Dear design office,

Our civil protection service needs a tracked bomb disposal robot with a six-axis arm, counting the grip as one axis. Driven by radio, it lets our technicians stay away from a suspect object. We expect to order about 30 a year.

It has to work in train aisles and stairwells. The chassis may be 450 mm wide and 1,000 mm long. It should climb stairs of 40 degrees and reach 7 km/h on the flat. Four people lift it out of the van, so with arm and batteries it may weigh 96 kg. The disposal tool and the lamps come on top of that.

The arm must lift 8 kg at full reach ahead. It should reach 1.2 m beyond the front of the tracks, and 1.7 m above the ground. It must take hold of parcels 250 mm wide, pull on thin things such as pins with a grip of 300 N, and unscrew a cap without letting go. If the power fails, or somebody presses the stop, nothing may drop or roll away.

Our cameras and lamps clamp onto MIL-STD-1913 rails. Our certified disposal tool has a 32 mm barrel, weighs 2.2 kg and recoils with 26 N s. The arm must carry and aim it, and firing it must not harm the arm.

A call lasts four hours. For most of it the robot stands still with its radio and cameras on. Our chargers supply 36 V systems. The robot works in heavy rain and is hosed down afterwards, so we ask for IP66. The crew must be able to change the batteries on site, even if the arm has died.

Please tell us plainly where you can't meet a figure.

Kind regards,
Equipment section

**Design reasoning**

## What the brief asks of each joint

I reckon with 110 kg all up, an estimate.

- **Stairs:** 110 × 9.81 × sin 40° = 694 N, or 347 N a track. On the sprocket's 90 mm cord radius that is 31 N m.
- **Full reach:** the grip point lies 535 + 680 + 402 = 1,617 mm from the shoulder. The payload makes 8 × 9.81 × 1.617 = 127 N m. With the arm's own weight I estimate 331 N m at the shoulder and 194 N m at the elbow.
- **Recoil:** tool and slide weigh about 4 kg, so 26 N s leaves 26² / (2 × 4) = 85 J to absorb.

## Fitting it into 450 mm

Each track can wander 4 mm either way on its wheels. Tracks 85 mm wide would then stand out past 450 mm by up to 4 mm a side, so they are 77 mm wide, which costs about a tenth of the tread. At worst they leave 280 mm between them. The hull takes 224 mm, 200 mm of it inside.

| Choice | Option | At the brief's limits | Result |
|---|---|---|---|
| Track drive | All inside the hull | Brake, motor and gearbox are 184 mm long; each side has 100 mm | Out |
| | Gearbox inside the sprocket | 97 mm stays inside | Chosen |
| Shoulder | Linear actuator | 5.5 kN on a 60 mm crank, and far less swing than the 210° I want | Out |
| | Strain wave reducer | 484 N m peak, hollow for cables | Chosen |
| Folded arm | Forearm above upper arm | Adds the forearm's 72 mm depth to the height | Out |
| | Side by side | 52 + 5 + 52 = 109 mm, about 165 mm with covers; inside the hull's width | Chosen |
| Tool mount | Rigid, 5 mm of give | 85 J / 5 mm = 17 kN | Out |
| | Slide with buffer | 520 N, stopped in 163 of 185 mm | Chosen |
| Batteries | Lithium | About 4 kg | Lighter |
| | Sealed lead-acid | 14.1 kg, set 488 mm behind the front road wheels: 67 N m against tipping | Chosen, at a cost in mass |

## Tracks that bridge the stair edges

The road wheels cover 590 mm, and the run back to the sprocket rises only 12.5 mm over the next 148 mm. Stair edges at 40° lie about 310 mm apart, so the track always spans two.

A sprung idler presses into each track with 900 N, which gives each run of the track about 500 N. It slides on two 16 mm rods through a block on the wheel carrier, and a stud draws it back for a change of track.

As the track stretches, the idler follows it by 5 mm, and its nuts can set it 12 mm further: 17 × cos 25° = 15.4 mm more length. Standing 13 mm further ahead, it would take the robot to 1,012 mm. So it stands back, on a track of 38 links of 56.5 mm, and the sprockets match that pitch. For the full 17 mm the stud must be 180 mm long: at 170 mm it ends 19 mm behind the block, and its 9 mm nut leaves the idler only 10 mm.

## Six axes, need against supply

| Axis | Needs | Drive gives | Other limits |
|---|---|---|---|
| Tracks | 31 N m | 2.4 × 20 × 0.94 = 45 N m | Gearbox 80 N m |
| Turret | 331 × sin 15° = 86 N m on a side slope | 100 N m, set by its driver | Reducer 281 N m average |
| Shoulder | 331 N m | 0.9 × 4 × 160 = 576 N m before losses | Reducer 281 average, 484 peak |
| Elbow | 194 N m | 0.45 × 640 = 288 N m before losses | Same reducer |
| Wrist pitch | 8 × 9.81 × 0.402 = 32 N m, plus hand and tool | 70 N m | Reducer 140 N m average |
| Wrist roll | 12 N m with 8 kg held 150 mm off axis | 8 × 2 = 16 N m before losses | Gear's shrink fit 90 N m |
| Grip | 7.1 N m for 390 N at the tips | 8 N m | Screw 6 of 7 kN |

Turret, shoulder and elbow share one joint kit, though the elbow's motor is smaller, and wrist pitch has a smaller kit. Each kit has a flat motor with a spring brake, a 4:1 belt, a 160:1 reducer and a crossed roller bearing that takes the tilt.

At shoulder and elbow, six M6 screws pass the torque on by friction: 6 × 17 kN × 0.15 × 35 mm = 535 N m, above the reducer's peak. The forearm is a 72 × 52 mm box with 4 mm walls; 194 N m stresses it to about 11 MPa.

The grip has a lead screw that draws a double rack between two pinions. Its 3.3° lead can't be driven backwards, so the fingers hold without power.

## Thirty a year: cut, don't mould

The commonest made pieces are the road wheels and their spacers, at 420 of each a year. Nothing repays a mould, so shapes must suit standard cutters and, mostly, two set-ups.

| Pieces | Material | Process | What it asks |
|---|---|---|---|
| Hull sides, wheel carriers, link halves | Aluminium 6061-T6 | Milled from plate | Pockets from at most two faces, rounded corners |
| Nose, tail, lid, plinth, housings, tool plate | Aluminium 6061-T6 | Milled from block | Edge holes drilled in jigs |
| Floor, deck, flat brackets | Aluminium 6061-T6 | Laser, drilled; the deck also milled | Flat shapes |
| Wheels, handles, switch guards | Aluminium 6061-T6 | Turned | Round about one axis |
| Turret base, sprockets, fingers, palm | Aluminium 7075-T6 | Milled | As above |
| Joint hubs, roll spindle | Aluminium 7075-T6 | Turned | Seats in line |
| Gears, rack, pinions | 42CrMo4 | Turned or milled, teeth cut | Run-out for the cutter |
| Tension and tool rods | 42CrMo4 | Ground, chromed | Plain shanks |
| Battery box, cable bushes | PA12 | Printed from powder | Thin walls allowed |
| Gaskets, pads | Foam, EPDM | Laser | One thickness |

I buy tracks, motors, brakes, reducers, bearings, buffer, radio, cameras and batteries.

## Water out, battery gas away

O-rings squeezed by 24% lie under deck, plinth and access plate; sealing compound closes the other screwed faces. The batteries stand in their own vented box, shut off from everything that switches. It has 3.5 cm² of opening each way, where IEC 62485-2 asks for 2.6.

## Cables through the joints

The harness runs inside the links and through 12 mm bores in the joints. A slip ring lets the wrist turn without end. Outside lie two coiled camera leads, the leads of the two lamps and the radio's cable.

Fuses of 60 and 30 A stand on the battery's plus pole. The stop button drops a two-pole contactor, and its second contact cuts the line that holds the arm's brakes off and enables the drives of arm and tracks.

## Assembly and a dead arm

1. Screw the drives to the hull's sides, and the hull together on its floor.
2. Fit electronics, battery box and batteries, then the running gear.
3. Close the deck and lay on the tracks.
4. Lower on the turret, with its drive built up.
5. Build each link open on the bench, thread its cables, close it and mount it. The turret's cheek closes on the upper arm before the forearm goes on.
6. Add the wrist with its gripper and camera, then the tool mount.

The battery lid opens with the arm forward. If the arm dies on it, a 4 mm key turns the shoulder's motor through its brake: 16 turns lift it 9°. The lid opens fully only with the arm past upright, which takes well over 100 turns. With the arm folded this fails: the forearm lies on the shoulder's housing and blocks the turn. The elbow must open first, and its cover has no plug for the key yet.

## Verdicts

| Target | Verdict |
|---|---|
| 450 mm wide | Met: 448 mm over the handles, and 365 + 77 + 2 × 4 = 450 mm with both tracks wandered fully outward. That leaves no tolerance, so I must order the tracks as 77 mm at most |
| 1,000 mm long | Met: 983.5 mm new, and 983.5 + 15.4 = 998.9 mm with a stretched track, the nuts reset and the take-up used up |
| 96 kg | Missed: 110 kg less 3 kg of tool and lamps is 107 kg. Lithium would save 10 kg but take 48 N m from the balance ahead, so the robot must drive out of the van on a ramp instead of being lifted: would you accept that? |
| 7 km/h | Met at light load: 230 rev/min on 90 mm is 7.8 km/h. The tracks' drag is still to be measured |
| 40° stairs | Torque met; grip and balance to be tested |
| 8 kg at full reach ahead | For short spells only: 331 N m is over the reducer's average rating. Balance to be tested |
| Reach 1.2 m ahead, 1.7 m up | Met: 1.35 m and 1.96 m |
| 250 mm parcels | Opening met: tips open about 350 mm. Hold on smooth parcels to be tested |
| 300 N grip on thin things | Met by calculation: 390 N shut. Wide open it falls to about 140 N |
| Unscrewing caps | Met: the roll turns without end, with 15 N m. With the tool fitted and fingers over 75 mm apart, the roll is limited, so for wider caps the tool must come off first |
| Nothing drops or rolls | Met on the flat for the arm's pitch joints, whose brakes hold 832 N m against 331 N m, and for the self-locking grip. The roll brake must hold 12 / 2 = 6 N m, which I have to ask its maker. On stairs the track brakes hold 3 × 20 = 60 N m against 31 N m; the treads' hold is to be tested |
| Driven by radio | Radio fitted; range in stairwells to be tested |
| MIL-STD-1913 rails | Met: 21.2 mm wide, 5.23 mm slots every 10.01 mm |
| Tool recoil | The clamp fits the 32 mm barrel. Recoil: missed in some poses. With the arm straight up and the tool level, the shoulder bears 520 N × 1.2 m = 624 N m, over its peak of 484 N m. Before a shot the controller closes the brakes, which hold 1.3 × 640 = 832 N m. It blocks the shot if 520 N times the distance from the tool's line to the axis, plus the moment of the weight of arm, tool and load, comes to more than 484 N m at shoulder or elbow. With the arm upright the line may pass 484 / 520 = 0.93 m away; at full reach with 8 kg only (484 − 331) / 520 = 0.29 m from the shoulder and (484 − 194) / 520 = 0.56 m from the elbow. That rules out some high aims and steep ones far ahead: which do you need? The upright shot would take a slide of over 85 J / 403 N = 211 mm. To be tested |
| 36 V, four hours | Met for standing duty: 63 W × 4 h = 252 of 385 Wh, which leaves about 130 Wh for driving, arm and lamps; both spotlights would use 30 W × 4 h = 120 Wh. Cold and aged batteries are to be tested. Have your chargers a lead-acid setting? |
| IP66 | Hull and arm to be tested. Missed for the battery box: its vents have only splash baffles, and it drains through its floor. The vents must stay open for the gas, so the poles, fuses and feed-throughs in the box must each be sealed to IP66. How to seal them so that the crew can still change the batteries has to be worked out |
| Batteries changed on site | Met with a live arm, and with a dead one that isn't folded, after well over 100 turns of the key. Missed with a dead folded arm until the elbow's cover has a key plug |

Other weak spots: 8 kg at full reach to the side would tip the robot, so the controller limits the load there and a tilt sensor stops the arm. The idler springs absorb kerbs and stairs, not a wall at full speed: I must work out what their rods then bear, and add a bumper if they yield. The power board can be reached only with the deck off. The space that the folded arm takes with its cameras on is still to be measured.

The model that follows has neither the seals in the battery box nor lithium batteries, and its idler studs are still 170 mm long. I'm holding back its release for the seals, the longer studs, the elbow's key plug and your answers.

design.py (build123d, millimetres) builds the pieces and their assembly, and ends with product, the parts list, where each made piece names the folder of its shop programs. Its other words: bodies: what moves as one, the first standing still; joins: how the copies of a body hold; joints: a tree, each at 0 in the pose drawn; stops: copies that meet at the end of a range; loops: pins that close a linkage; couples: gears, screws, belts and cables; rolls: how it runs on the floor; springs: their two ends; cables: drawn only; order: each copy with the way it comes from, and how far; show: about six seconds of the product at work; along: threaded on before the wire is fixed; yearly: how many are made in a year; spec: the ratings, loads, sizes and flows of such a product; drives: what moves each axis; tools: tool points with their payload; tolerances: datums, sizes and fits that matter, by piece. Part 1 of 6:

FILE: design.py
"""A tracked bomb disposal robot with a six-axis arm. The nose points to -y, the robot's own left is +x."""

import functools
import math
from collections import defaultdict, namedtuple
from contextlib import contextmanager

from build123d import *


# ------------------------------------------------------------------ fasteners (ISO metric coarse)
PITCH = {2.5: 0.45, 3: 0.5, 4: 0.7, 5: 0.8, 6: 1.0, 8: 1.25, 10: 1.5, 12: 1.75}
PANEL_PITCH = {12: 1.0, 16: 1.5, 22: 1.5}  # fine threads of sockets, switches, rods and the like
CLEARANCE = {2.5: 2.9, 3: 3.4, 4: 4.5, 5: 5.5, 6: 6.6, 8: 9}
CAP_HEAD = {2.5: 4.5, 3: 5.5, 4: 7, 5: 8.5, 6: 10, 8: 13, 12: 18}
BUTTON_HEAD = {3: (5.7, 1.65), 4: (7.6, 2.2), 5: (9.5, 2.75), 6: (10.5, 3.3), 8: (14, 4.4)}
SOCKET = {2.5: 2, 3: 2.5, 4: 3, 5: 4, 6: 5, 8: 6, 12: 10}
SUNK_HEAD = 2.24  # countersunk head, in diameters
PRESS = 0.04  # interference of a made shaft in a made bore
PLAY = 0.06  # running or locating clearance, off the shaft
LEAD_IN = 0.4
SEAT = 0.02  # interference of a bearing's ring; seats of bearings, dowels, keys and seals that stand at their nominal size are k5, H7 on m6, N9 and H8
NIP = 0.03  # by which a clamp presses on a crossed roller's ring; its face is finished to the measured width of that ring
BUSH = (16, 18, 15)  # bore, outside and length of the steel-backed bushes that guide rods run in (ISO 3547)
BOND = 0.04  # play for retaining compound
CORD, GLAND_W, GLAND_H = 2.5, 3.3, 1.9  # O-rings under deck, plinth and access plate: squeezed 24%, their grooves 78% full

# ------------------------------------------------------------------ hull
HULL_X, SIDE_T, PLATE_T = 112, 12, 6
INNER_X = HULL_X - SIDE_T
FLOOR_Z, DECK_Z = 60, 218
LOW_Z, HIGH_Z = FLOOR_Z + PLATE_T, DECK_Z - PLATE_T
NOSE_Y, TAIL_Y = -305, 456  # inner faces of the end plates
NOSE = [(15, LOW_Z), (52, 108), (52, 188), (22, HIGH_Z)]  # facets: distance from the inner face, height
TAIL = [(15, LOW_Z), (34, 92), (34, 180), (15, HIGH_Z)]
END_SCREWS = [(12, 96), (12, 140), (12, 184)]
DECK_Y, FLOOR_Y = (NOSE_Y - NOSE[-1][0], TAIL_Y + TAIL[-1][0]), (NOSE_Y - NOSE[0][0], TAIL_Y + TAIL[0][0])
EDGE = 4.5  # cover screws sit in scallops this far from the edge
DECK_SIDE_SCREWS = [-280 + 88 * k for k in range(9)]
DECK_SCREWS = [(s * (HULL_X - EDGE), y, 90 - 90 * s) for s in (1, -1) for y in DECK_SIDE_SCREWS] + [(x, DECK_Y[0] + EDGE, 270) for x in (-90, -30, 30, 90)] + [(x, DECK_Y[1] - EDGE, 90) for x in (-45, 45)]
FLOOR_SIDE_SCREWS = [-270 + 155 * k for k in range(5)]
FLOOR_SCREWS = [(s * (HULL_X - SIDE_T / 2), y) for s in (1, -1) for y in FLOOR_SIDE_SCREWS] + [(x, y) for x in (-45, 45) for y in (NOSE_Y - 7, TAIL_Y + 7)]
SIDE_POCKETS = [(-250, -175), (-145, -55), (-25, 110), (140, 260), (290, 350)]
TAIL_EYE = (490, 190)
STRIP_X, STRIP_T, STRIP_SCREWS = 89, 12, [(132, 8), (182, 20)]  # height of each screw, and the strip's depth there
TAIL_PORTS = [(-45, 138), (45, 138)]
VENT_AT = (0, 168)  # evens the pressure in the sealed hull
BATTERY = (176, 85, 130)
BATTERY_Y = [160 + k * (BATTERY[1] + 0.2) for k in (-1, 0, 1)]
BATTERY_POLE, POLE_H, BAIL, LUG_T = (66, 22), 6, (56, 10, 30), 2  # the plus pole; the minus pole lies opposite
FUSE_Y, FUSE_H = (-22, -42), 18  # of the two fuses, from the pole
HATCH = (91.5, 17, 291, 6.5)  # half width, front, rear and corner
WELL_PLAY, WELL_WALL, WELL_FLOOR, WELL_RIB, COAMING = 0.4, 2.5, 3, 5, 7  # the battery box, whose rim stands through the hatch
BATTERY_Z = LOW_Z + WELL_FLOOR + WELL_RIB
FEEDS, FEED_Z = (76, 48, -76), 178  # through the box's front wall: tracks, arm and minus
AIR_INLETS, AIR_OUTLETS, AIR_BORE = [(s * 24, 36) for s in (1, -1)], [(s * 28, 15) for s in (1, -1)], 15  # in the floor, and in the lid's rear face
HOLD_DOWNS, HOLD_DOWN_D, HOLD_DOWN_T, HOLD_DOWN_GAP = [(s * 42, y) for s in (1, -1) for y in BATTERY_Y], 22, 6, 4.4
HOLD_DOWN_Z = BATTERY_Z + BATTERY[2] + HOLD_DOWN_GAP
SEAL_LINE, LID_LIP = (94, 9, 293, 9), 1.8  # the gaskets' inner edge, and how far the lid reaches down past its gasket's seat
LID_X, LID_Y, LID_H, LID_GAP, GASKET_T, GASKET_W = 101, (-2, 300), 47, 2.2, 3, 4
LID_Z = DECK_Z + LID_GAP
LID_LEDGE, HINGE_X, LID_OPEN = 9, 58, 105
HINGE_PIN = (-5, LID_GAP + LID_LEDGE + 1)  # from the deck at the lid's front edge
GROOVE_X = (-48, 42)  # the stowed arm lies in this trough
LATCH_X, LATCH_PIN, LATCH_REACH, LATCH_SHANK = 66, (5, 7), 22, (8, 11)  # from the deck at the lid's rear edge
LATCH_SCREWS, KEEPER_SCREWS = [(10, s * 11.5) for s in (1, -1)], [(20, s * 7.5) for s in (1, -1)]
CROSSBAR_Y, CROSSBAR_Z, CROSSBAR = 318, 222, (16, 26)
STOP_AT, MAIN_SWITCH_AT, SPOT_FACE = (-52, 425), (32, 425), 2
GUARD_H, GUARD_FLOOR, GUARD_GAP = 26, 2, 28
DECK_PORTS, CHARGE_PORT, RADIO_GLAND = [(-88, 385), (-10, 378)], (82, 440), (88, 385)
FUSE_HOLDERS = {"Control fuse": (24, 362), "Charge fuse": (54, 362)}  # clear of the stowed arm
RADIO_AT, RADIO, AERIAL_X, AERIAL_L = (144, 366, 340), (98, 40, 132), (-38, 34), 388
POST_T = 12

# ------------------------------------------------------------------ running gear: places are (y, z)
TRACK_X, TRACK_W, CARCASS, TREAD = 182.5, 77, 7, 6  # each track can wander 4 outward on its wheels, and then just fills the 450
TRACK_WINDOWS, WINDOW, GUIDE = 38, (16, 22), (20, 14, 8)
CORD_LINE = CARCASS / 2  # the track keeps its pitch here, and the sprocket is matched to it
WHEEL_R, WHEEL_W, DISC_W, WHEEL_RECESS, IDLER_RECESS = 40, 72, 22, 15.5, 12.5
ROAD_Z = WHEEL_R + CARCASS + TREAD
ROAD_WHEELS = [(y, ROAD_Z) for y in (-328, -184, -38, 96, 262)]
ROLLERS = [(-118, 182), (194, 171)]
IDLER, IDLER_SLOPE = (-421, 182), 25  # its rods halve the angle between the track's two runs, within 2 degrees; fully taken up, it keeps the robot under 1000
SPROCKET, SPROCKET_R, SPROCKET_TEETH, SPROCKET_T = (410, 112), 86.5, 10, 14
SPROCKET_PCD, SPROCKET_BOLTS, SPROCKET_BORE, DRUM_PCD = 48, 6, 88, 104
CARRIER_T = 14
CARRIER_X = HULL_X + CARRIER_T
CARRIER_SCREWS = [(-268, 108), (-160, 132), (-160, 184), (-40, 104), (125, 108), (275, 112), (275, 170)]
AXLE_D, AXLE_L = 12, 90
YOKE_L, YOKE_T, SPRING_L, BLOCK_T, BLOCK_L, ROD_X = 62, 20, 62, 66, 90, 21.5
ROD_D, ROD_M, ROD_L, ROD_THREAD, ROD_IN, NUT_T, WASHER_T = BUSH[0] - PLAY, 16, 170, 40, 18, 8, 3
SPRING_AT = YOKE_L + NUT_T + WASHER_T
SPRING_WIRE, SPRING_D, SPRING_COILS, SPRING_PRELOAD = 4.5, 26, 7, 7.5
STUD_L, STUD_IN = 170, 12
RECOIL, TAKE_UP = 12, 5  # how far the idler gives way, and follows a track that has stretched; its nuts set it 12 further, which takes a stud of 180
IDLER_FLANGE = (30.5, 1.5)
BLOCK_BOLT, BLOCK_DOWEL, BLOCK_DOWEL_AT = (-7.5, 20), (8, 20), (-23, 21)  # from the block's middle, along the rods and across
SIDE_COVER_AT, SIDE_COVER, SIDE_COVER_SCREWS = (34, 150), (160, 96, 66), [(s * 58, t * 30) for s in (1, -1) for t in (1, -1)]
DRIVE_FRAME, DRIVE_PCD, DRIVE_SPIGOT, DRIVE_RATIO = 90, 104, 56, 20  # the motor lies inside the hull's side, its gearbox outside, in the sprocket
TRACK_MOTOR, TRACK_BRAKE, TRACK_GEARBOX, GEARBOX_PILOT, HUB_T = (88, 72), (72, 25), (80, 87), 30, 6  # diameter and length
HANDLE_D, HANDLE_L, BRACKET_T = 22, 88, 10
FRONT_FOOT, FRONT_HANDLE, REAR_FOOT, REAR_HANDLE, FOOT_SCREW = (-306, 202), (-388, 292), (290, 202), (366, 268), 13

# ------------------------------------------------------------------ arm
TURRET_Y, PLINTH_H, SHOULDER_Z = -205, 32, 343
PLINTH_Z = DECK_Z + PLINTH_H
UPPER_L, FORE_L = 535, 680
UPPER_ANGLE, FORE_ANGLE, HAND_ANGLE = 33, 103.5, 202  # from +y toward +z
LINK_W, LINK_WALL, HEAD_WALL, GAP = 52, 4, 9, 5
HALF_W = LINK_W / 2
UPPER_X = 8  # the upper arm's left face
FORE_X = UPPER_X + GAP

# Joint kits: z runs from the link's inner face to its cover, x toward the motor.
Kit = namedtuple("Kit", "size bore od width hub_d hub_screw hub_pcd pilot clamp plug spline_d spline_w lid_d pcd screw screw_l cup teeth_d boss boss_t boss_bore boss_pcd boss_screw boss_l motor_d belt_teeth centres pulley_z")
LARGE = Kit(32, 60, 90, 13, 82, 6, 70, 50, 2.5, 5, 110, 14, 112, 100, 5, 55, 23.8, 81.3, 52, 6.8, 26, 40, 8, 25, 76, 118, 97.8, 61)  # turret, shoulder
MIDDLE = LARGE._replace(motor_d=60, belt_teeth=113, centres=90)  # elbow
SMALL = Kit(25, 40, 65, 10, 60, 5, 48, 34, 3, 3, 85, 10, 85, 75, 4, 45, 21.8, 63.5, 40, 5.3, 20, 30, 6, 20, 60, 106, 78.8, 53)  # wrist pitch
LIP, CASE_WALL, CASE_SPIGOT, PILOT_H = 4, 2.5, 1.5, 2
SPLINE_SCREWS, BOSS_SCREWS, SHIM = 16, 8, 0.15
GREASE_COVER_T, INPUT_SEAL, GENERATOR_SUNK = 3, (45, 52, 4), 3
WAVE_RATIO, BELT_PITCH, BELT_W, BIG_TEETH, LITTLE_TEETH = 160, 3, 9, 80, 20
TUBE_BORE, TUBE_D, TUBE_SEAT, SLEEVE_D, SLEEVE_PCD = 12, 15, 17, 28, 38
GUARD_R, GUARD_T, GUARD_HOLE, HARNESS_ROOM = 40, 2, 14, 6  # a plate over pulley and belt, and the room that the harness has on it
CLIP, CLIP_WALL, CLIP_AT, WINDOW_AT = (8, 21, 3.2), 1.2, 26, (27, 34)  # the clip's opening and place; the harness's window, back from the motor and across
MOTOR_Z, MOTOR_L, MOTOR_SPIGOT, MOTOR_SHAFT = LINK_W - LINK_WALL, 28, 20, 8
MOTOR_PCD, MOTOR_TRAVEL = 36, 1.5  # each motor slides so far each way in slots, and is screwed down with its belt tight
BRAKE_D, BRAKE_L, BRAKE_PCD = 56, 14, 48
HUB_SCREW_ANGLES, HUB_DOWEL_ANGLES, DOWEL_D = (22.5, 67.5, 157.5, 202.5, 247.5, 337.5), (112.5, 292.5), 5
HUB_WALL = 8  # of the shoulder housing and the forearm, where they are screwed to a hub
HUB_SCREW_L, HUB_WASHER = 18, (6.4, 11, 1.6)  # at shoulder and elbow; bore, outside and thickness to ISO 7092
PIN_D, DOWEL_L, PIN_TRAVEL = 4, 12, 0.5  # dowels between the links' halves, and under covers; the second dowel of a pair has so much room each way in its slot

HEAD = [(92, 52), (-18, 52), (-51, 20), (-51, -20), (-18, -52), (92, -52)]  # the faceted end of a link, about its joint
HEAD_SCREWS = [(88, 47.5), (-17, 47.5), (-46.5, 18.5), (-46.5, -18.5), (-17, -47.5), (88, -47.5)]
HEAD_END, BEAM, HEAD_PINS = 104, 36, [(60, 47.5), (60, -47.5)]
ELBOW_HEAD = [(100, 63), (-26, 63), (-63, 26), (-63, -26), (-26, -63), (100, -63)]  # fuller than the forearm's head, to hold a size 32 reducer
ELBOW_SCREWS = [(96, 58.5), (-24.5, 58.5), (-58.5, 24.5), (-58.5, -24.5), (-24.5, -58.5), (96, -58.5)]
ELBOW_END, ELBOW_PINS, ROOT_PINS = 117, [(60, 58.5), (60, -58.5)], [(60, 59.5), (60, -59.5)]
COVER_H, COVER_GROOVE, COVER_SEAT, ELBOW_COVER_H, ELBOW_RIB, LINK_BEVEL = 25, 2, 16, 25, 6, 1
ROOF_T, NOTCH, NOTCH_WALL, ELBOW_NOTCH_Y, TERMINAL_Z, TERMINAL_FLANGE, TAG_L = 3, 4, 3, -14, 12, 1.5, 7
ROOT = [(125, 64, 8), (-26, 64), (-64, 26), (-64, -26), (-26, -64), (100, -64)]
ROOT_SCREWS = [(118, 59.5), (-24, 59.5), (-59.5, 24), (-59.5, -24), (-24, -59.5), (96, -59.5)]
ROOT_COVER_H, ROOT_RIB, TRUNNION, KEY_PLUG_T = 14, 16, (25, 8), 6
UPPER_BELLY = [(404, 32, 8), (282, 88), (190, 86)]
UPPER_BACK = [(116, -52, 8), (214, -24, 8), (358, -62), (414, -45, 8)]
UPPER_RIM_SCREWS = [(164, -33.6), (264, -32.5), (332, -50.5), (352, 50.9), (252, 82.8)]
FORE_RIM_SCREWS = [(x, s * (BEAM - EDGE)) for x in (160, 252, 508) for s in (1, -1)]
RAIL_L, RAIL_W, RAIL_H, RAIL_BASE, RAIL_PITCH, RAIL_SLOT = 96, 21.2, 16, 4, 10.01, 5.23  # MIL-STD-1913
RAIL_NECK_W, RAIL_NECK, RAIL_CROWN, RAIL_JAW = 15.6, RAIL_H - 5.9, 2.5, RAIL_H - 9.3  # width and top of the neck, the crown's bevel, how far down a clamp reaches
RAIL_SCREWS = [(s * 35, t * 16) for s in (1, -1) for t in (1, -1)]
FORE_EDGE_RAILS, FORE_SIDE_RAILS, UPPER_RAIL = [(332, 1), (446, -1)], (238, 446), (366, -25, 180)
BLANK_SCREWS = [(s * 24, t * 16) for s in (1, -1) for t in (1, -1)]
BLANKS = [(52, -64), (UPPER_L - 52, -63)]
PAN_AT, PAN_RANGE, ARM_CAMERA_PAN = (84, 0, 40), 170, -117
PLUG_Z, PLUG_WAY = 43.5, 58.8  # the second: radius of the notch that takes the elbow plug's lead past the gear case
STAND_OFF, STAND_OFF_STEM, CONTACTS, PLUG_L = 10, 3.5, 10, 52  # a socket's contacts reach so far behind its seat
BOARD, BOARD_Z, BOARD_T = (96, 44), 10, 1.6
BOARD_SCREWS = [(s * 44, t * 18) for s in (1, -1) for t in (1, -1)]
UPPER_BOARDS, FORE_BOARDS = [(196, 34), (296, 18)], [(185, 0), (287, 0), (389, 0)]
SWITCH, UPPER_SWITCH, FORE_SWITCH, TURRET_SWITCH = (44, 30, 12), (374, 10), (526, 0), (-29, 42)  # Ethernet switches
MODULE, UPPER_MODULE, FORE_MODULE = (44, 30, 16), (374, -28), (472, 0)  # the certified units behind the terminals
POWER_BOARD, POWER_BOARD_AT, TURRET_BOARD_AT, SPACER_H = (110, 80), (-38, -46), (-46, -122), 8
CONTROLLER_AT, COMPUTER_AT, CONTACTOR_AT = (48, -222), (-48, -222), (62, -60)
UNIT_SCREWS, CONTACTOR_SCREWS = [(s * 32, t * 62) for s in (1, -1) for t in (1, -1)], [(0, -32), (0, 32)]
POWER_BOARD_SCREWS = [(s * 50, t * 35) for s in (1, -1) for t in (1, -1)]

# turret, about its own axis
BASE_T, BASE_HALF, HOUSING_X, CHEEK_X, LID_T = 8, 39.5, 93, (-90, -75), 4
CHANNEL_W, CHANNEL_STRIP, STRIP_JOINT = 10, (20, 2), 0.1
RISER_X, LAMP_LEAD_AT, LEAD_HOLE, INFRARED = 58, (52, -44), 5.5, [(x, -4) for x in (-16, 0, 16)]
CONVERTER, CONVERTER_AT = (32, 40, 26), (40, 45)  # along the robot and out from the arm
BASE_Z = PLINTH_Z + GAP
BASE_DROP = SHOULDER_Z - BASE_Z - BASE_T
HOUSING = [(-64, -BASE_DROP), (76, -BASE_DROP), (76, 2), (12, 56), (-56, 44), (-64, 34)]  # (y, z) from the shoulder axis
HOUSING_SCREWS = [(-59, -52), (71.5, -71), (71.5, 0), (11, 51), (-54, 39.5)]
HOUSING_FEET = [(x, y) for x in (32, 74) for y in (-44, 56)]
CHEEK = [(-78, -BASE_DROP - BASE_T), (76, -BASE_DROP - BASE_T), (76, 4), (28, 48), (-62, 40), (-78, 14)]
CHEEK_SCREWS, CHEEK_PINS, CHEEK_PIN_L, TURRET_SOCKET_Z = (-30, 30), (-17, 17), 20, -26
FACE_T, EYE_Z, EYE_D = 16, -42, 44
FACE_SCREWS = [(s * 29, z) for s in (1, -1) for z in (-70, 10)]
TURRET_RAIL, PAD_T = (-14, -14), 2
PLINTH = [(-27, -92), (27, -92), (50, -72, 8), (86, -72), (90, -64), (90, 60), (72, 84, 8), (72, 142), (56, 162), (-56, 162), (-72, 142), (-72, 84, 8), (-90, 60), (-90, -64), (-86, -72), (-50, -72, 8)]
PLINTH_SCREWS = [(s * x, y) for s in (1, -1) for x, y in ((24, -98), (97, -45), (97, 0), (97, 45), (78, 100), (78, 138), (30, 168))]
PLINTH_PORT, PLINTH_FLANGE, ACCESS_AT, ACCESS = (70, 14), 12, 118, (104, 66)
ACCESS_HOLE, ACCESS_RING = (ACCESS_AT - 6, 0), 38
BRACKET_SCREWS = [(s * 17, t * 48) for s in (1, -1) for t in (1, -1)]
READER, READER_AT, READER_SUNK, READER_ARM_SCREWS = (16, 7, 4.5), (0, -12.5), 0.8, [(LARGE.centres + s * 6, -48) for s in (1, -1)]  # 0.3 over its ring

# wrist and gripper: x along the hand from the pitch axis, y up, z from the forearm outward
BOX_W, BOX_H, BOX_L, BULKHEAD_T, NOSE_STEP, NOSE_L, COLLAR_L, COLLAR_D = 70, 104, 121, 12, 11, 25, 23, 62
BOX = [(BOX_L, BOX_H / 2), *HEAD[1:5], (BOX_L, -BOX_H / 2)]
BOX_SCREWS = [(108, 47.5), (45, 47.5), *HEAD_SCREWS[1:5], (45, -47.5), (108, -47.5)]
ROLL_Y, ROLL_MODULE, ROLL_TEETH = 19, 1, (56, 28)
BACKLASH, SPINDLE_BORE = 0.09, 35.2
Shaft = namedtuple("Shaft", "d length key_w key_l key_at key_to")  # of a gear motor, from its face; keys to DIN 6885
ROLL_SHAFT, GRIP_SHAFT, TRACK_SHAFT = Shaft(10, 25, 3, 10, 18.5, 6.4), Shaft(10, 21, 3, 14, 12, 6.4), Shaft(14, 32, 5, 20, 20, 9.3)
GearMotor = namedtuple("GearMotor", "d length pcd spigot")
ROLL_MOTOR, GRIP_MOTOR = GearMotor(36, 116, 28, 20), GearMotor(32, 88, 25, 17)
ROLL_GEAR_BORE, ROLL_HUB_D, ROLL_GEAR_T, PINION_T = 40 + SEAT - 2 * PRESS, 50, (10, 19), 11
ROLL_CENTRES = ROLL_MODULE * sum(ROLL_TEETH) / 2
PINION_BEARING, PINION_SHOULDER, PINION_ROOM = (17, 26, 5), (19.5, 2), 1  # bore, outside and width; diameter and length; the end room of pinion and bearing in the housing
NOSE_PINS = [(s * 27, -ROLL_CENTRES) for s in (1, -1)]  # dowels that keep the pinion's bearing in line with its motor
NOSE_SCREWS = [(s * 27, t * 47) for s in (1, -1) for t in (1, -1)]
COLLAR_END = BOX_L + BULKHEAD_T + NOSE_L + COLLAR_L
ROLL_SEAL, ROLL_BEARING_SUNK = INPUT_SEAL, 5  # the seal lies in the collar's mouth, lip outward, and the front bearing behind it
PALM_AT, PALM_T, PALM_RIB, PALM_SCREWS = COLLAR_END + 9, 13, 24, [(4.5, 48), (62, 21)]
FLANGE_SCREWS, PALM_FOOT = [(s * 16.8, t * 21.6) for s in (1, -1) for t in (1, -1)], 12
SPINDLE_BACK, GRIP_MOTOR_AT, SNAP_RING, ROTOR_SCREW_AT = 48, PALM_AT - 23, (38.5, 43.1, 1.5), 4  # the slip ring's leads are plugged to the grip motor in the 23 mm behind it
RIB_SCREWS, PALM_RIDGE = [(53, 0), (86, 0)], 3
PALM_CAMERA, POTTING = 22, 0.1  # the camera's square body, and the film of potting compound on each of its sides

# A lead screw draws a double rack along between two pinions, one on each crank shaft
GRIP_MODULE, GRIP_TEETH, GRIP_FACE, RACK_HALF, RACK_BODY = 2, 20, 14, 14, (22, 24)
GRIP_R, RACK_PITCH, RACK_GAPS, RACK_OVER = GRIP_MODULE * GRIP_TEETH / 2, math.pi * GRIP_MODULE, range(-3, 2), 0.4
SCREW_D, SCREW_LEAD, SCREW_NUT, SCREW_HUB, THRUST_D, THRUST_T, THRUST_WASHER_T = 12, 2, (18, 18, 16), 16, 21, 6, 2
JOURNAL_BUSH, JOURNAL_RING, RING_SEAT = (16, 18, 6), (18, 1.5), (22, 0.9)  # the O-ring lies round the bush, under the crank, and is squeezed by a fifth
CRANK_AT = (29, RACK_HALF + GRIP_R)  # from the palm's back
PIVOT_AT = (CRANK_AT[0] + 63, CRANK_AT[1])
CRANK_L, LINK_L, KNUCKLE, CRANK_SWING, SQUARE = 31, 44, (6, 20.5), 42, 8
SHAFT_SQUARE = SQUARE - 0.04  # ground, to slide into the broached squares of pinion and cranks
SHAFT_SHORT = 0.4  # at each end
RACK_X = [CRANK_AT[0] + RACK_PITCH * k for k in (RACK_GAPS[0] - 0.5, RACK_GAPS[-1] + 0.5)]  # its ends, with the fingers shut
RACK_TRAVEL, NUT_AT = GRIP_R * math.radians(CRANK_SWING), sum(RACK_X) / 2
THRUST_AT = RACK_X[1] + RACK_TRAVEL + RACK_OVER
FINGER_W, TONGUE_W, LINK_T, CRANK_T, JOURNAL_D = 25, 14, 4, 5, JOURNAL_BUSH[0] - PLAY / 2
PINS = {"Pivot pin": (8, 2 * PALM_T, 5), "Knuckle pin": (6, 2 * (PALM_T + 0.6 + LINK_T), 4), "Crank pin": (6, 2 * (PALM_T + 0.8 + LINK_T + CRANK_T), 4)}  # diameter, length, screw
FINGER = [(-9, -4, 4), (4, -10, 5), (24, -10, 2), (37, -6, 30), (65, -1, 60), (96, -6, 40), (112, -17, 6), (115, -24), (138, -22, 8), (160, -33.5), (177, -33.5, 1), (176, -27, 1), (161, -26, 12), (70, 25, 14), (8, 28, 5), (-9, 12, 4)]
FINGER_WINDOWS = [[(17, 4), (30, 1), (33, 19), (19, 19)], [(35, 0), (50, 3), (53, 18), (38, 19)], [(55, 4), (70, 4), (72, 17), (58, 18)], [(75, 3), (94, -1), (96, 4), (77, 15)]]
FINGER_SLOT, FINGER_RECESS, FINGER_REBATE = (20, 58, 11, 16), (8, 96, 12, 0.6), 1.5  # in its back: from, to, width, and the slot's floor or the recess's depth
WRIST_RAIL_X, TOOL_RAIL_X, OUTRIGGER_Y, SLIP_RING_SCREWS = 72, 70, 40, [(40, 2), (40, 36)]
TOOL_Y, TOOL_Z, TOOL_RODS, CLAMP_H = -16, 188, (16, -44), 34
TOOL_PLATE_T, PLATE_X, PLATE_END = 28, (-16, 104), 18  # its bushes stand 105 apart
ROD_Z, TOOL_ROD_D, CRADLE_T, ROD_SOCKET, BARREL_D = BOX_W + CLAMP_H + TOOL_PLATE_T / 2, BUSH[0] - PLAY, 20, 8, 32
CRADLE_AT, BUFFER_Y, BUFFER_STROKE, BUFFER_L = 300, -18, 185, 225
BUFFER_NUT = (19, 6)  # across its flats, and thickness; it locks the buffer in the plate's thread
SADDLE_L, SADDLE_SCREWS = 34, [(0, 22), *[(s * 9, y) for s in (1, -1) for y in (29, 40)]]  # from the barrel's axis
OUTRIGGER_RAIL = 46
TOOL_ROD_L = CRADLE_AT + ROD_SOCKET - PLATE_X[0]

# ------------------------------------------------------------------ places
FLIP = Rot(180, 0, 0)


def polar(r, angle, centre=(0, 0)):
    return centre[0] + r * math.cos(math.radians(angle)), centre[1] + r * math.sin(math.radians(angle))


def ring_of(pcd, count, start=0, centre=(0, 0)):
    return [polar(pcd / 2, start + 360 * k / count, centre) for k in range(count)]


def shifted(spots, by):
    return [(x + by[0], y + by[1]) for x, y in spots]


def turned_round(spots, length):
    """The same places at the far end of a link."""
    return [(length - x, -y) for x, y in spots]


def facing(at, way, x=None):
    return (Plane(origin=at, x_dir=x, z_dir=way) if x else Plane(origin=at, z_dir=way)).location


def above(spots, z):
    return [Pos(x, y, z) for x, y, *_ in spots]


def below(spots, z):
    return [Pos(x, y, z) * FLIP for x, y, *_ in spots]


def on(place, spots):
    return [place * spot for spot in spots]


def link_place(x, at, angle, side):
    return facing((x, *at), (side, 0, 0), (0, *polar(1, angle)))


def flank(side, x, spot=(0, 0), angle=0):
    """On the left (1) or right (-1) side of the chassis, z pointing outward."""
    return link_place(side * x, spot, angle, side)


def levels(k):
    """Heights in a joint kit: top of the bearing, of the pad round it, flexspline's boss, circular spline's seat and top."""
    ring = LIP + k.width
    boss = ring + k.clamp
    return ring, ring + CASE_SPIGOT, boss, boss + k.cup, boss + k.cup + k.spline_w


def ring_top(k):
    """Of the big pulley, the cable tube and the encoder ring."""
    return k.pulley_z + BELT_W + 1


def guard_z(k):
    return ring_top(k) + 1


def reader_z(k):
    """The face in which the encoder's reader is sunk."""
    return ring_top(k) + 0.3 + READER[2] - READER_SUNK


def ceiling(k):
    """Of the cover over a joint kit."""
    return guard_z(k) + GUARD_T + HARNESS_ROOM


def guard_spots(k):
    """Between the belt's two runs."""
    return [(k.spline_d / 2 + 6, y) for y in (-3, -12)]


def harness_way(k):
    """x points from the joint's axis to the window."""
    return Rot(0, 0, math.degrees(math.atan2(WINDOW_AT[1], k.centres - WINDOW_AT[0])))


def spline_spots(k):
    return ring_of(k.pcd, SPLINE_SCREWS)


def motor_spots(x=0):
    """A key reaches each of them past the belt."""
    return ring_of(MOTOR_PCD, 3, 60, (x, 0))


def boss_spots(k):
    """In the large hub they straddle the notch."""
    return ring_of(k.boss_pcd, BOSS_SCREWS, 180 / BOSS_SCREWS if k.size == LARGE.size else 0)


def latch_swing():
    """How far a lid latch opens before it leans on the crossbar."""
    dx, dy = CROSSBAR_Y - LID_Y[1] - LATCH_PIN[0], CROSSBAR_Z + CROSSBAR[1] - DECK_Z - LATCH_PIN[1]
    return round(math.degrees(math.acos((LATCH_SHANK[1] - LATCH_PIN[0]) / math.hypot(dx, dy)) - math.atan2(dy, dx)), 2)


def case_d(k):
    return k.spline_d + 2 * CASE_WALL


def crank_angle():
    """Angle of the upper crank with the fingers shut, from the triangle of crank, link and knuckle."""
    dx, dy = PIVOT_AT[0] + KNUCKLE[0] - CRANK_AT[0], KNUCKLE[1]
    span = math.hypot(dx, dy)
    return math.degrees(math.atan2(dy, dx) + math.acos((CRANK_L**2 + span**2 - LINK_L**2) / (2 * CRANK_L * span)))


SHOULDER = (TURRET_Y, SHOULDER_Z)
ELBOW = polar(UPPER_L, UPPER_ANGLE, SHOULDER)
WRIST = polar(FORE_L, FORE_ANGLE, ELBOW)
TURRET_KIT = facing((0, TURRET_Y, PLINTH_Z), (0, 0, -1), (0, 1, 0))
UPPER = link_place(UPPER_X, SHOULDER, UPPER_ANGLE, -1)
ELBOW_KIT = UPPER * Pos(UPPER_L, 0) * Rot(0, 0, 180)
FORE = link_place(FORE_X, ELBOW, FORE_ANGLE, 1)
WRIST_KIT = FORE * Pos(FORE_L, 0) * Rot(0, 0, 180)
HAND = link_place(UPPER_X, WRIST, HAND_ANGLE, -1)
ROLL = HAND * facing((0, ROLL_Y, BOX_W / 2), (1, 0, 0), (0, 0, -1))  # z along the roll axis, y up
PALM = HAND * Pos(PALM_AT, ROLL_Y, BOX_W / 2)
BLOCK_AT = polar(SPRING_AT + SPRING_L + BLOCK_T / 2, -IDLER_SLOPE, IDLER)
BLOCK_BOLTS = [polar(s * BLOCK_BOLT[1], 90 - IDLER_SLOPE, polar(BLOCK_BOLT[0], -IDLER_SLOPE, BLOCK_AT)) for s in (1, -1)]
BLOCK_DOWELS = [polar(along, -IDLER_SLOPE, BLOCK_AT) for along in BLOCK_DOWEL_AT]
FOOT_SCREWS = [(y + s * FOOT_SCREW, z) for y, z in (FRONT_FOOT, REAR_FOOT) for s in (1, -1)]
CRANK_PIN = polar(CRANK_L, crank_angle(), CRANK_AT)
KNUCKLE_AT = (PIVOT_AT[0] + KNUCKLE[0], PIVOT_AT[1] + KNUCKLE[1])


# ------------------------------------------------------------------ sketches
def outline(points, radius=0):
    """A polygon; a third number in a point, or radius, rounds that corner."""
    corners, runs = [Vector(p[0], p[1]) for p in points], []
    for k, p in enumerate(points):
        r, here = p[2] if len(p) > 2 else radius, corners[k]
        a, b = (corners[k - 1] - here).normalized(), (corners[(k + 1) % len(points)] - here).normalized()
        half = math.acos(max(-1, min(1, a.dot(b)))) / 2
        runs.append([here + a * (r / math.tan(half)), here + (a + b).normalized() * (r / math.sin(half) - r), here + b * (r / math.tan(half))] if r and half < 1.56 else [here])
    edges = []
    for run, after in zip(runs, runs[1:] + runs[:1]):
        edges += [Edge.make_three_point_arc(*run)] if len(run) > 1 else []
        edges += [Edge.make_line(run[-1], after[0])] if (run[-1] - after[0]).length > 1e-6 else []
    return Face(Wire(edges))


def span(x0, x1, y0, y1, radius=0):
    return outline([(x0, y0), (x1, y0), (x1, y1), (x0, y1)], radius)


def oblong(w, h, radius=0, at=(0, 0)):
    return span(at[0] - w / 2, at[0] + w / 2, at[1] - h / 2, at[1] + h / 2, radius)


def octagon(w, h, corner, radius=0):
    x, y = w / 2, h / 2
    return outline([(x, y - corner), (x - corner, y), (corner - x, y), (-x, y - corner), (-x, corner - y), (corner - x, -y), (x - corner, -y), (x, corner - y)], radius)


def disc(d, at=(0, 0)):
    return Face(Wire.make_circle(d / 2, Plane((*at, 0))))


def wrap(wheels):
    """Runs round wheels (centre, radius), listed anticlockwise: for each its centre, radius and the angles at which the run arrives and leaves."""
    leave = [math.degrees(math.atan2(b[1] - a[1], b[0] - a[0]) - math.acos((r - s) / math.dist(a, b))) for (a, r), (b, s) in zip(wheels, wheels[1:] + wheels[:1])]
    return [(c, r, leave[k - 1], leave[k - 1] + (leave[k] - leave[k - 1]) % 360) for k, (c, r) in enumerate(wheels)]


def band(wheels, grow=0):
    """The outline that a belt takes round wheels."""
    arcs = [[Vector(*polar(r + grow, a, c)) for a in (start, (start + end) / 2, end)] for c, r, start, end in wrap(wheels)]
    return Face(Wire([e for arc, after in zip(arcs, arcs[1:] + arcs[:1]) for e in (Edge.make_three_point_arc(*arc), Edge.make_line(arc[-1], after[0]))]))


def inset(points, wall, radius=6):
    """The corners of an anticlockwise polygon, moved in by wall: one size, or one for each edge."""
    corners, out = [Vector(p[0], p[1]) for p in points], []
    walls = wall if isinstance(wall, list) else [wall] * len(points)
    for k, here in enumerate(corners):
        a, b = (here - corners[k - 1]).normalized(), (corners[(k + 1) % len(corners)] - here).normalized()
        p = here + (b * walls[k - 1] - a * walls[k]) / a.cross(b).Z
        out.append((p.X, p.Y, radius))
    return out


def between(points, x0, x1, radius=6):
    """The part of a polygon from x0 to x1."""
    for x, way in ((x0, 1), (x1, -1)):
        kept = []
        for p, q in zip(points, points[1:] + points[:1]):
            kept += [p] if way * (p[0] - x) >= 0 else []
            kept += [(x, p[1] + (q[1] - p[1]) * (x - p[0]) / (q[0] - p[0]), radius)] if (p[0] - x) * (q[0] - x) < 0 else []
        points = kept
    return points


def with_bosses(points, spots, rise=6):
    """A pocket's corners, with the wall led in round each screw that stands near it."""
    out = []
    for p, q in zip(points, points[1:] + points[:1]):
        a, way = Vector(p[0], p[1]), Vector(q[0] - p[0], q[1] - p[1])
        along, inward = way.normalized(), Vector(-way.Y, way.X).normalized()
        out.append(p)
        for t in sorted({round((Vector(*s) - a).dot(along), 3) for s in spots if abs((Vector(*s) - a).dot(inward)) < 6}):
            if 15 < t < way.length - 15:
                out += [((c := a + along * (t + dt) + inward * up).X, c.Y, r) for dt, up, r in ((-10, 0, 6), (-3, rise, 3), (3, rise, 3), (10, 0, 6))]
    return out


def key_outline(width, length):
    return band([((0, (width - length) / 2), width / 2), ((0, (length - width) / 2), width / 2)])


def gland(line):
    """The groove for an O-ring that follows the edge of a sketch."""
    return Face(line.outer_wire().offset_2d(GLAND_W / 2), [line.outer_wire().offset_2d(-GLAND_W / 2)])


def involute(module, teeth, backlash, pressure=20):
    pitch_r, angle = module * teeth / 2, math.radians(pressure)
    base, root, tip = pitch_r * math.cos(angle), pitch_r - 1.25 * module, pitch_r + module
    roll = lambda r: math.tan(a := math.acos(min(1, base / r))) - a
    half = lambda r: math.degrees((math.pi * module / 2 - backlash) / (2 * pitch_r) + roll(pitch_r) - roll(r))
    radii, edges = [root + (tip - root) * k / 4 for k in range(5)], []
    for k in range(teeth):
        mid, step = 360 * k / teeth, 360 / teeth
        up, down = [Vector(*polar(r, mid - half(r))) for r in radii], [Vector(*polar(r, mid + half(r))) for r in radii[::-1]]
        edges += [Edge.make_spline(up), Edge.make_line(up[-1], down[0]), Edge.make_spline(down), Edge.make_line(down[-1], Vector(*polar(root, mid + step - half(root))))]
    return Face(Wire(edges))


# ------------------------------------------------------------------ features, for use inside BuildPart
def pad(sketches, z0, z1, place=Location(), mode=Mode.ADD):
    faces = [place * Pos(0, 0, z0) * s for s in (sketches if isinstance(sketches, list) else [sketches])]
    extrude(faces, z1 - z0, dir=Plane(place).z_dir, mode=mode)


def pocket(sketches, z0, z1, place=Location()):
    pad(sketches, z0, z1, place, Mode.SUBTRACT)


def section(profile):
    return Plane.XZ * outline(profile)


def turn(profile, place=Location(), mode=Mode.ADD):
    """Revolves (radius, z) corners about z."""
    revolve(place * section(profile), Axis(place.position, Plane(place).z_dir), mode=mode)


def holes(places, profile):
    """Cuts a hole of (radius, depth) corners under each place."""
    tool = Solid.revolve(section([(0, 0)] + [(r, -depth) for r, depth in profile] + ([(0, -profile[-1][1])] if profile[-1][0] else [])), 360, Axis.Z)
    add([place * tool for place in places], mode=Mode.SUBTRACT)


def drilled(places, d, depth):
    holes(places, [(d / 2, 0), (d / 2, depth)])


def blind(places, d, depth):
    holes(places, [(d / 2, 0), (d / 2, depth), (0, depth + 0.18 * d)])


def tapped(places, m, depth):
    """A blind thread, with its tap drill two pitches deeper."""
    core, deep = (m - PITCH[m]) / 2, depth + 2 * PITCH[m]
    holes(places, [(m / 2, 0), (m / 2, depth), (core, depth), (core, deep), (0, deep + 0.36 * core)])


def pinned(places, d=PIN_D, length=DOWEL_L):
    """A reamed blind hole for half a dowel."""
    deep = length / 2 + 1
    holes(places, [(d / 2, 0), (d / 2, deep), (d / 2 - 0.1, deep), (d / 2 - 0.1, deep + 0.5), (0, deep + 0.5 + 0.175 * d)])


def dowel_slot(near, far, d=PIN_D):
    """It points to the near dowel, so that the far one only keeps the two pieces from turning on each other."""
    way = math.degrees(math.atan2(far[1] - near[1], far[0] - near[0]))
    return band([(polar(s * PIN_TRAVEL, way, far), (d + PLAY) / 2) for s in (-1, 1)])


def clear(places, m, depth):
    drilled(places, CLEARANCE[m], depth)


def counterbored(places, m, depth, sunk):
    holes(places, [(CAP_HEAD[m] / 2 + 0.5, 0), (CAP_HEAD[m] / 2 + 0.5, sunk), (CLEARANCE[m] / 2, sunk), (CLEARANCE[m] / 2, depth)])


def countersunk(places, m, depth):
    holes(places, [(SUNK_HEAD * m / 2, 0), (CLEARANCE[m] / 2, (SUNK_HEAD * m - CLEARANCE[m]) / 2), (CLEARANCE[m] / 2, depth)])


def bored(d, z0, z1, place=Location()):
    """A bore for a bearing or a pilot, entered at z0, with its lead-in."""
    way = math.copysign(1, z1 - z0)
    turn([(0, z0), (d / 2 + LEAD_IN, z0), (d / 2, z0 + way * LEAD_IN), (d / 2, z1), (0, z1)], place, Mode.SUBTRACT)


def scallops(spots, z0, z1, width=8.4):
    """Seats for screw heads that open to the edge: (x, y, the angle outward)."""
    pocket([band([((x, y), width / 2), (polar(9, angle, (x, y)), width / 2)]) for x, y, angle in spots], z0, z1)


def outward(points, spots):
    """Each spot with the angle at which the nearest edge of the anticlockwise polygon looks out."""
    edges = [Edge.make_line(p[:2], q[:2]) for p, q in zip(points, points[1:] + points[:1])]
    ways = [min(edges, key=lambda e: e.distance_to(Vector(*s))).tangent_at(0) for s in spots]
    return [(*s, math.degrees(math.atan2(w.Y, w.X)) - 90) for s, w in zip(spots, ways)]


def bevel(part, z, size):
    """Chamfers the outer edge of the faces that lie at height z."""
    chamfer([e for f in part.faces().filter_by(Plane.XY).filter_by_position(Axis.Z, z - 0.01, z + 0.01) for e in f.outer_wire().edges()], size)


def facet(at, way):
    """Takes off all that lies beyond the plane through at."""
    split(bisect_by=Plane(at, z_dir=way), keep=Keep.BOTTOM)


def handed(part, side):
    """The left piece, or its mirror image for the right."""
    if side > 0:
        return part
    with BuildPart() as other:
        add(part)
        mirror(about=Plane.XZ, mode=Mode.REPLACE)
    return other.part


def revolved(profile):
    with BuildPart() as piece:
        turn(profile)
    return piece.part


def sleeve(bore, d, z0, z1):
    return [(bore / 2, z0), (d / 2, z0), (d / 2, z1), (bore / 2, z1)]


def flatted(d, flat=0.7):
    return disc(d) - span(d / 2 - flat, d, -d, d)


# ------------------------------------------------------------------ hull
def end_screw_spots():
    return [(NOSE_Y - d, z) for d, z in END_SCREWS] + [(TAIL_Y + d, z) for d, z in END_SCREWS]

def make_hull_side(side):
    """x along the hull, y up, z outward from the inner face."""
    tail = [(TAIL_Y + d, z) for d, z in TAIL[:2]] + [(TAIL_Y + TAIL[2][0], 150, 8), (TAIL_EYE[0] + 17, 168, 6), (TAIL_EYE[0] + 17, 200, 6), (TAIL_EYE[0] + 5, HIGH_Z, 6)]
    with BuildPart() as plate:
        pad(outline(tail + [(NOSE_Y - d, z) for d, z in NOSE[::-1]]), 0, SIDE_T)
        pocket([span(y0, y1, LOW_Z + 18, HIGH_Z - 18, 10) for y0, y1 in SIDE_POCKETS], 0, SIDE_T - 4)
        pocket([disc(DRIVE_SPIGOT, SPROCKET), disc(16, TAIL_EYE)], 0, SIDE_T)
        clear(above(ring_of(DRIVE_PCD, 4, 45, SPROCKET), SIDE_T), 6, SIDE_T)
        drilled(above(CARRIER_SCREWS, SIDE_T), 6, SIDE_T)
        countersunk(above(end_screw_spots(), SIDE_T), 5, SIDE_T)
        tapped([facing((y, HIGH_Z, SIDE_T - EDGE), (0, 1, 0)) for y in DECK_SIDE_SCREWS], 4, 11)
        tapped([facing((y, LOW_Z, SIDE_T / 2), (0, -1, 0)) for y in FLOOR_SIDE_SCREWS], 5, 12)
    return handed(plate.part, side)


def end_plate(facets, deck_screws):
    """x across the hull, y up, z outward from the inner face."""
    pad(outline([(z, d) for d, z in [(0, LOW_Z), *facets, (0, HIGH_Z)]]), -INNER_X, INNER_X, facing((0, 0, 0), (1, 0, 0), (0, 1, 0)))
    pocket(span(-82, 82, 86, 192, 10), 0, 14)
    pocket(span(-82, 82, 96, 188, 10), 0, facets[1][0] - 18)
    pocket(span(-82, 82, 110, 180, 10), 0, facets[1][0] - 6)
    tapped([facing((s * INNER_X, z, d), (s, 0, 0)) for s in (1, -1) for d, z in END_SCREWS], 5, 11)
    tapped([facing((x, HIGH_Z, facets[-1][0] - EDGE), (0, 1, 0)) for x in deck_screws], 4, 10)
    tapped([facing((x, LOW_Z, 7), (0, -1, 0)) for x in (-45, 45)], 5, 12)


def make_nose():
    with BuildPart() as plate:
        end_plate(NOSE, (-90, -30, 30, 90))
        tapped(above([(s * STRIP_X, z) for s in (1, -1) for z, _ in STRIP_SCREWS], NOSE[1][0]), 6, 17)
    return plate.part


def make_tail():
    with BuildPart() as plate:
        end_plate(TAIL, (-45, 45))
        pocket([disc(52, s) for s in TAIL_PORTS], TAIL[1][0] - 1, TAIL[1][0])
        drilled(above(TAIL_PORTS, TAIL[1][0]), 16, 7)
        drilled(above([VENT_AT], TAIL[1][0]), 12, 7)
    return plate.part


def make_tow_strip():
    """x outward from the nose's inner face, y up. Each eye bears a pull of 2 kN."""
    front, eye = NOSE[1][0], (56, 214)
    web, lobe = (front + deep for _, deep in STRIP_SCREWS)
    with BuildPart() as strip:
        pad(outline([(front, 108), (front - 8, 98), (front + 4, 98), (front + 12, 106), (front + 12, 120), (web, 124, 3), (web, 164, 3), (lobe, 175), (lobe, 224), (63, 234), (48, 234), (38, 222), (38, 204), (front, 190, 3)]), -STRIP_T / 2, STRIP_T / 2)
        pocket(disc(16, eye), -STRIP_T, STRIP_T)
        for z, deep in STRIP_SCREWS:
            clear([facing((front + deep, z, 0), (1, 0, 0))], 6, deep)
    return strip.part


def floor_units():
    """Screws of what stands on the floor, by thread."""
    return {4: shifted(UNIT_SCREWS, CONTROLLER_AT) + shifted(UNIT_SCREWS, COMPUTER_AT) + shifted(CONTACTOR_SCREWS, CONTACTOR_AT),
            3: shifted(POWER_BOARD_SCREWS, POWER_BOARD_AT) + shifted(BOARD_SCREWS, TURRET_BOARD_AT)}


def make_floor():
    with BuildPart() as plate:
        pad(span(-HULL_X, HULL_X, *FLOOR_Y), 0, PLATE_T)
        countersunk(below(FLOOR_SCREWS, 0), 5, PLATE_T)
        for m, spots in floor_units().items():
            drilled(above(spots, PLATE_T), m, PLATE_T)
        drilled(above(AIR_INLETS, PLATE_T), 22, PLATE_T)
    return plate.part


def hinge_screws(y):
    return [(s * HINGE_X + dx, y) for s in (1, -1) for dx in (-11, 11)]


def deck_seal_line():
    off = 1 + GLAND_W / 2
    return span(-INNER_X - off, INNER_X + off, NOSE_Y - off, TAIL_Y + off, 4.5)


def latch_screws():
    return [(s * LATCH_X + across, LID_Y[1] + back) for s in (1, -1) for back, across in LATCH_SCREWS]


def opening(line, grow=0):
    half, front, rear, corner = line
    return span(-half - grow, half + grow, front - grow, rear + grow, corner + grow)


def make_deck():
    with BuildPart() as plate:
        pad(span(-HULL_X, HULL_X, *DECK_Y), 0, PLATE_T)
        pocket([opening(HATCH), span(-64, 64, TURRET_Y - 63, TURRET_Y + 152, 24)], 0, PLATE_T)
        pocket(gland(deck_seal_line()), 0, GLAND_H)
        scallops(DECK_SCREWS, 3, PLATE_T)
        drilled(above(latch_screws(), PLATE_T), 3, PLATE_T)
        clear(above(DECK_SCREWS, 3), 4, 3)
        drilled(above(shifted(PLINTH_SCREWS, (0, TURRET_Y)) + hinge_screws(LID_Y[0] - 16), PLATE_T), 4, PLATE_T)
        drilled(above([*DECK_PORTS, CHARGE_PORT, RADIO_GLAND, *FUSE_HOLDERS.values()], PLATE_T), 16, PLATE_T)
        pocket([disc(34, at) for at in (STOP_AT, MAIN_SWITCH_AT)], 0, SPOT_FACE)  # the switches take a panel of 6 at most
        drilled(above([STOP_AT, MAIN_SWITCH_AT], PLATE_T), 22.3, PLATE_T)  # IEC 60947 panel hole
    return plate.part


def make_lid_gasket():
    """Closed-cell EPDM foam of grade 2A1, squeezed by a quarter with 100 N: one in the lid's groove, one between the battery box and the deck."""
    with BuildPart() as gasket:
        pad(opening(SEAL_LINE, GASKET_W) - opening(SEAL_LINE), 0, GASKET_T)
    return gasket.part


def make_hold_down():
    """Firm EPDM foam, grade 2A3. The latched lid squeezes six of these by a quarter onto the batteries, with 170 N; their bosses keep 12 from the booted poles."""
    with BuildPart() as block:
        pad(disc(HOLD_DOWN_D), 0, HOLD_DOWN_T)
    return block.part


def air_outlets():
    return [facing((x, LID_Y[1], z), (0, 1, 0)) for x, z in AIR_OUTLETS]


def make_lid():
    """Its lip comes within 0.4 of the deck and shields the gasket; behind that stands the battery box's rim."""
    front, rear = LID_Y
    with BuildPart() as lid:
        pad(span(-LID_X, LID_X, front, rear, 8), -LID_LIP, LID_H)
        for s in (1, -1):
            facet((s * LID_X, 0, 14), (s * 34, 0, 24))
        facet((0, rear, 30), (0, 18, 22))
        facet((0, front + 24, 20), (0, -28, 52))
        pocket(span(-LID_X, LID_X, front, front + 24), LID_LEDGE, LID_H)
        pocket(outline([(GROOVE_X[0], front), (GROOVE_X[1], front), (GROOVE_X[1], rear), (GROOVE_X[0], rear)]), LID_H - 10, LID_H)
        pocket([outline([(s * 104, 186), (s * 84, 198, 6), (s * 84, 252, 6), (s * 104, 264)]) for s in (1, -1)], 16, LID_H)  # finger holds
        pocket([oblong(2.5, 196, 1.2, (x, 176)) for x in (-66, -57, 51, 66)], LID_H - 0.8, LID_H)  # flutes
        pocket([band([((s * 84, 198), 1.25), ((s * 38, 152), 1.25)]) for s in (1, -1)], LID_H - 0.8, LID_H)
        pocket(opening(SEAL_LINE, GASKET_W + 0.5) - opening(SEAL_LINE, -0.5), -LID_LIP, 0)
        pocket(opening((HATCH[0], HATCH[1] - 2, *HATCH[2:]), 0.5), -LID_LIP, COAMING - LID_GAP + 1)  # longer in front, where it swings past the rim
        pocket(opening((HATCH[0], front + 30, *HATCH[2:]), 0.5), 0, 12)
        pocket(span(-76, 76, front + 52, HATCH[2] - 4, 10), 0, LID_H - 15)
        pad([disc(HOLD_DOWN_D, at) for at in HOLD_DOWNS], HOLD_DOWN_Z - LID_Z, LID_H - 15)
        drilled(air_outlets(), 22, 13)
        tapped(above(hinge_screws(front + 11), LID_LEDGE), 4, 6.2)
        tapped([facing((s * LATCH_X + across, rear, up - LID_GAP), (0, 1, 0)) for s in (1, -1) for up, across in KEEPER_SCREWS], 3, 5)
    return lid.part


def feed_places(y):
    return [facing((x, y, FEED_Z), (0, 1, 0)) for x in FEEDS]


def make_battery_box():
    """Shuts the batteries off from all that switches. Air comes in through its floor, which also drains it, rises in front of them and leaves through the lid:
    3.5 cm2 each way, where IEC 62485-2 asks 2.6 for 18 cells of 13 Ah. z up from the hull's floor."""
    flange, inside = HIGH_Z - LID_GAP - LOW_Z, -WELL_PLAY - WELL_WALL
    front, rear, top = HATCH[1] - inside, HATCH[2] + inside, DECK_Z + COAMING - LOW_Z
    with BuildPart() as box:
        pad(opening(HATCH, -WELL_PLAY), 0, top)
        pad(opening(SEAL_LINE, GASKET_W + 1), flange - 4, flange)
        pocket(opening(HATCH, inside), WELL_FLOOR, top)
        pad([span(x - 2, x + 2, front, rear) for x in (-62, 0, 62)], WELL_FLOOR, WELL_FLOOR + WELL_RIB)
        pad([span(x - 2, x + 2, front, BATTERY_Y[0] - BATTERY[1] / 2 - WELL_PLAY) for x in (-62, 0, 62)], WELL_FLOOR, BATTERY[2])
        drilled(above(AIR_INLETS, WELL_FLOOR), AIR_BORE + 3, WELL_FLOOR)
        drilled(on(Pos(0, 0, -LOW_Z), feed_places(front)), 12.3, WELL_WALL)
    return box.part


def make_switch_guard():
    """The stop's head stands 9 above it; finger and thumb reach in through two gaps, which also drain it."""
    with BuildPart() as guard:
        turn([(11.15, 0), (27, 0), (27, GUARD_H - 1), (26, GUARD_H), (24, GUARD_H), (24, GUARD_FLOOR), (11.15, GUARD_FLOOR)])
        pocket(oblong(60, GUARD_GAP), GUARD_FLOOR, GUARD_H)
    return guard.part


def make_handle():
    with BuildPart() as handle:
        r = HANDLE_D / 2
        turn([(0, 0), (r + 2, 0), (r + 2, 4), (r, 4), (r, HANDLE_L - 5), (r + 3, HANDLE_L - 5), (r + 3, HANDLE_L - 1), (r + 2, HANDLE_L), (7.5, HANDLE_L), (7.5, 30), (0, 30)])
        tapped(below([(0, 0)], 0), 8, 18)
    return handle.part


def bracket_reach(foot, handle):
    return handle[0] - foot[0], handle[1] - foot[1]


def crossbar_screws():
    return [(CROSSBAR_Y + CROSSBAR[0] / 2, CROSSBAR_Z + z) for z in (7, 19)]


def make_handle_bracket(foot, handle, extra=()):
    """x along the hull from the foot, y up."""
    top = bracket_reach(foot, handle)
    way = math.copysign(1, top[0])
    with BuildPart() as bracket:
        pad(outline([(-way * 23, -9, 4), (way * 23, -9, 4), (top[0] + way * 16, top[1] - 8, 10), (top[0] + way * 8, top[1] + 18, 10), (top[0] - way * 14, top[1] + 12, 10), (-way * 23, 9, 8)]), 0, BRACKET_T)
        clear(above([(s * FOOT_SCREW, 0) for s in (1, -1)], BRACKET_T), 6, BRACKET_T)
        if extra:
            clear(above(shifted(extra, (-foot[0], -foot[1])), BRACKET_T), 5, BRACKET_T)
        clear(above([top], BRACKET_T), 8, BRACKET_T)
    return bracket.part


def post_screws():
    return [(x, CROSSBAR[1] / 2) for x in (86, 106)]


def make_crossbar():
    """x across the hull, y up, z forward from its rear face."""
    with BuildPart() as bar:
        pad(span(-CARRIER_X, CARRIER_X, 0, CROSSBAR[1]), 0, CROSSBAR[0])
        tapped([facing((s * CARRIER_X, z - CROSSBAR_Z, CROSSBAR[0] / 2), (s, 0, 0)) for s in (1, -1) for _, z in crossbar_screws()], 5, 9)
        drilled(above(post_screws(), CROSSBAR[0]), 6, CROSSBAR[0])
    return bar.part


def radio_screws():
    return [(RADIO_AT[0] - 32, RADIO_AT[2] + z) for z in (12, 36)]


def make_radio_post():
    """x across the hull, y up, z forward from its rear face."""
    with BuildPart() as post:
        pad(outline([(78, CROSSBAR_Z + 2, 3), (120, CROSSBAR_Z + 2, 3), (120, 270, 10), (128, 330, 10), (128, RADIO_AT[2] + 46, 4), (100, RADIO_AT[2] + 46, 4), (100, 310, 10), (78, 262, 10)]), 0, POST_T)
        clear(above(shifted(post_screws(), (0, CROSSBAR_Z)) + radio_screws(), POST_T), 6, POST_T)
    return post.part


# ------------------------------------------------------------------ running gear
def make_carrier(side):
    """x along the hull, y up, z outward from the hull's side."""
    legs = [p for y, z in ROAD_WHEELS[1:] for p in ((y - 34, 92, 8), (y - 15, z - 16, 10), (y + 15, z - 16, 10), (y + 34, 92, 8))]
    first = ROAD_WHEELS[0][0]
    with BuildPart() as carrier:
        pad(outline([(first - 20, 110, 8), (first - 20, ROAD_Z - 16, 12), (first + 15, ROAD_Z - 16, 10), (first + 60, 92, 8), *legs, (318, 92, 6), (318, HIGH_Z, 4), (262, HIGH_Z, 4), (246, 198, 8),
                     (-262, 198, 8), (-278, HIGH_Z, 4), (first - 2, HIGH_Z, 4), (first - 14, 186, 8)]), 0, CARRIER_T)
        pocket([span(-242, -176, 106, 186, 8), span(-144, -54, 104, 158, 8), span(140, 258, 104, 150, 8), span(-34, 10, 132, 168, 8), span(22, 102, 132, 168, 8)], 4, CARRIER_T)
        drilled(above(ROAD_WHEELS + ROLLERS, CARRIER_T), AXLE_D, CARRIER_T)
        drilled(above(BLOCK_BOLTS, CARRIER_T), 8, CARRIER_T)
        drilled(above(BLOCK_DOWELS[:1], CARRIER_T), BLOCK_DOWEL[0], CARRIER_T)
        pocket(dowel_slot(*BLOCK_DOWELS, BLOCK_DOWEL[0]), 0, CARRIER_T)
        drilled(above(FOOT_SCREWS, CARRIER_T), 6, CARRIER_T)
        drilled(above(shifted(SIDE_COVER_SCREWS, SIDE_COVER_AT), CARRIER_T), 5, CARRIER_T)
        counterbored(above(CARRIER_SCREWS, CARRIER_T), 6, CARRIER_T, 6.5)
    return handed(carrier.part, side)
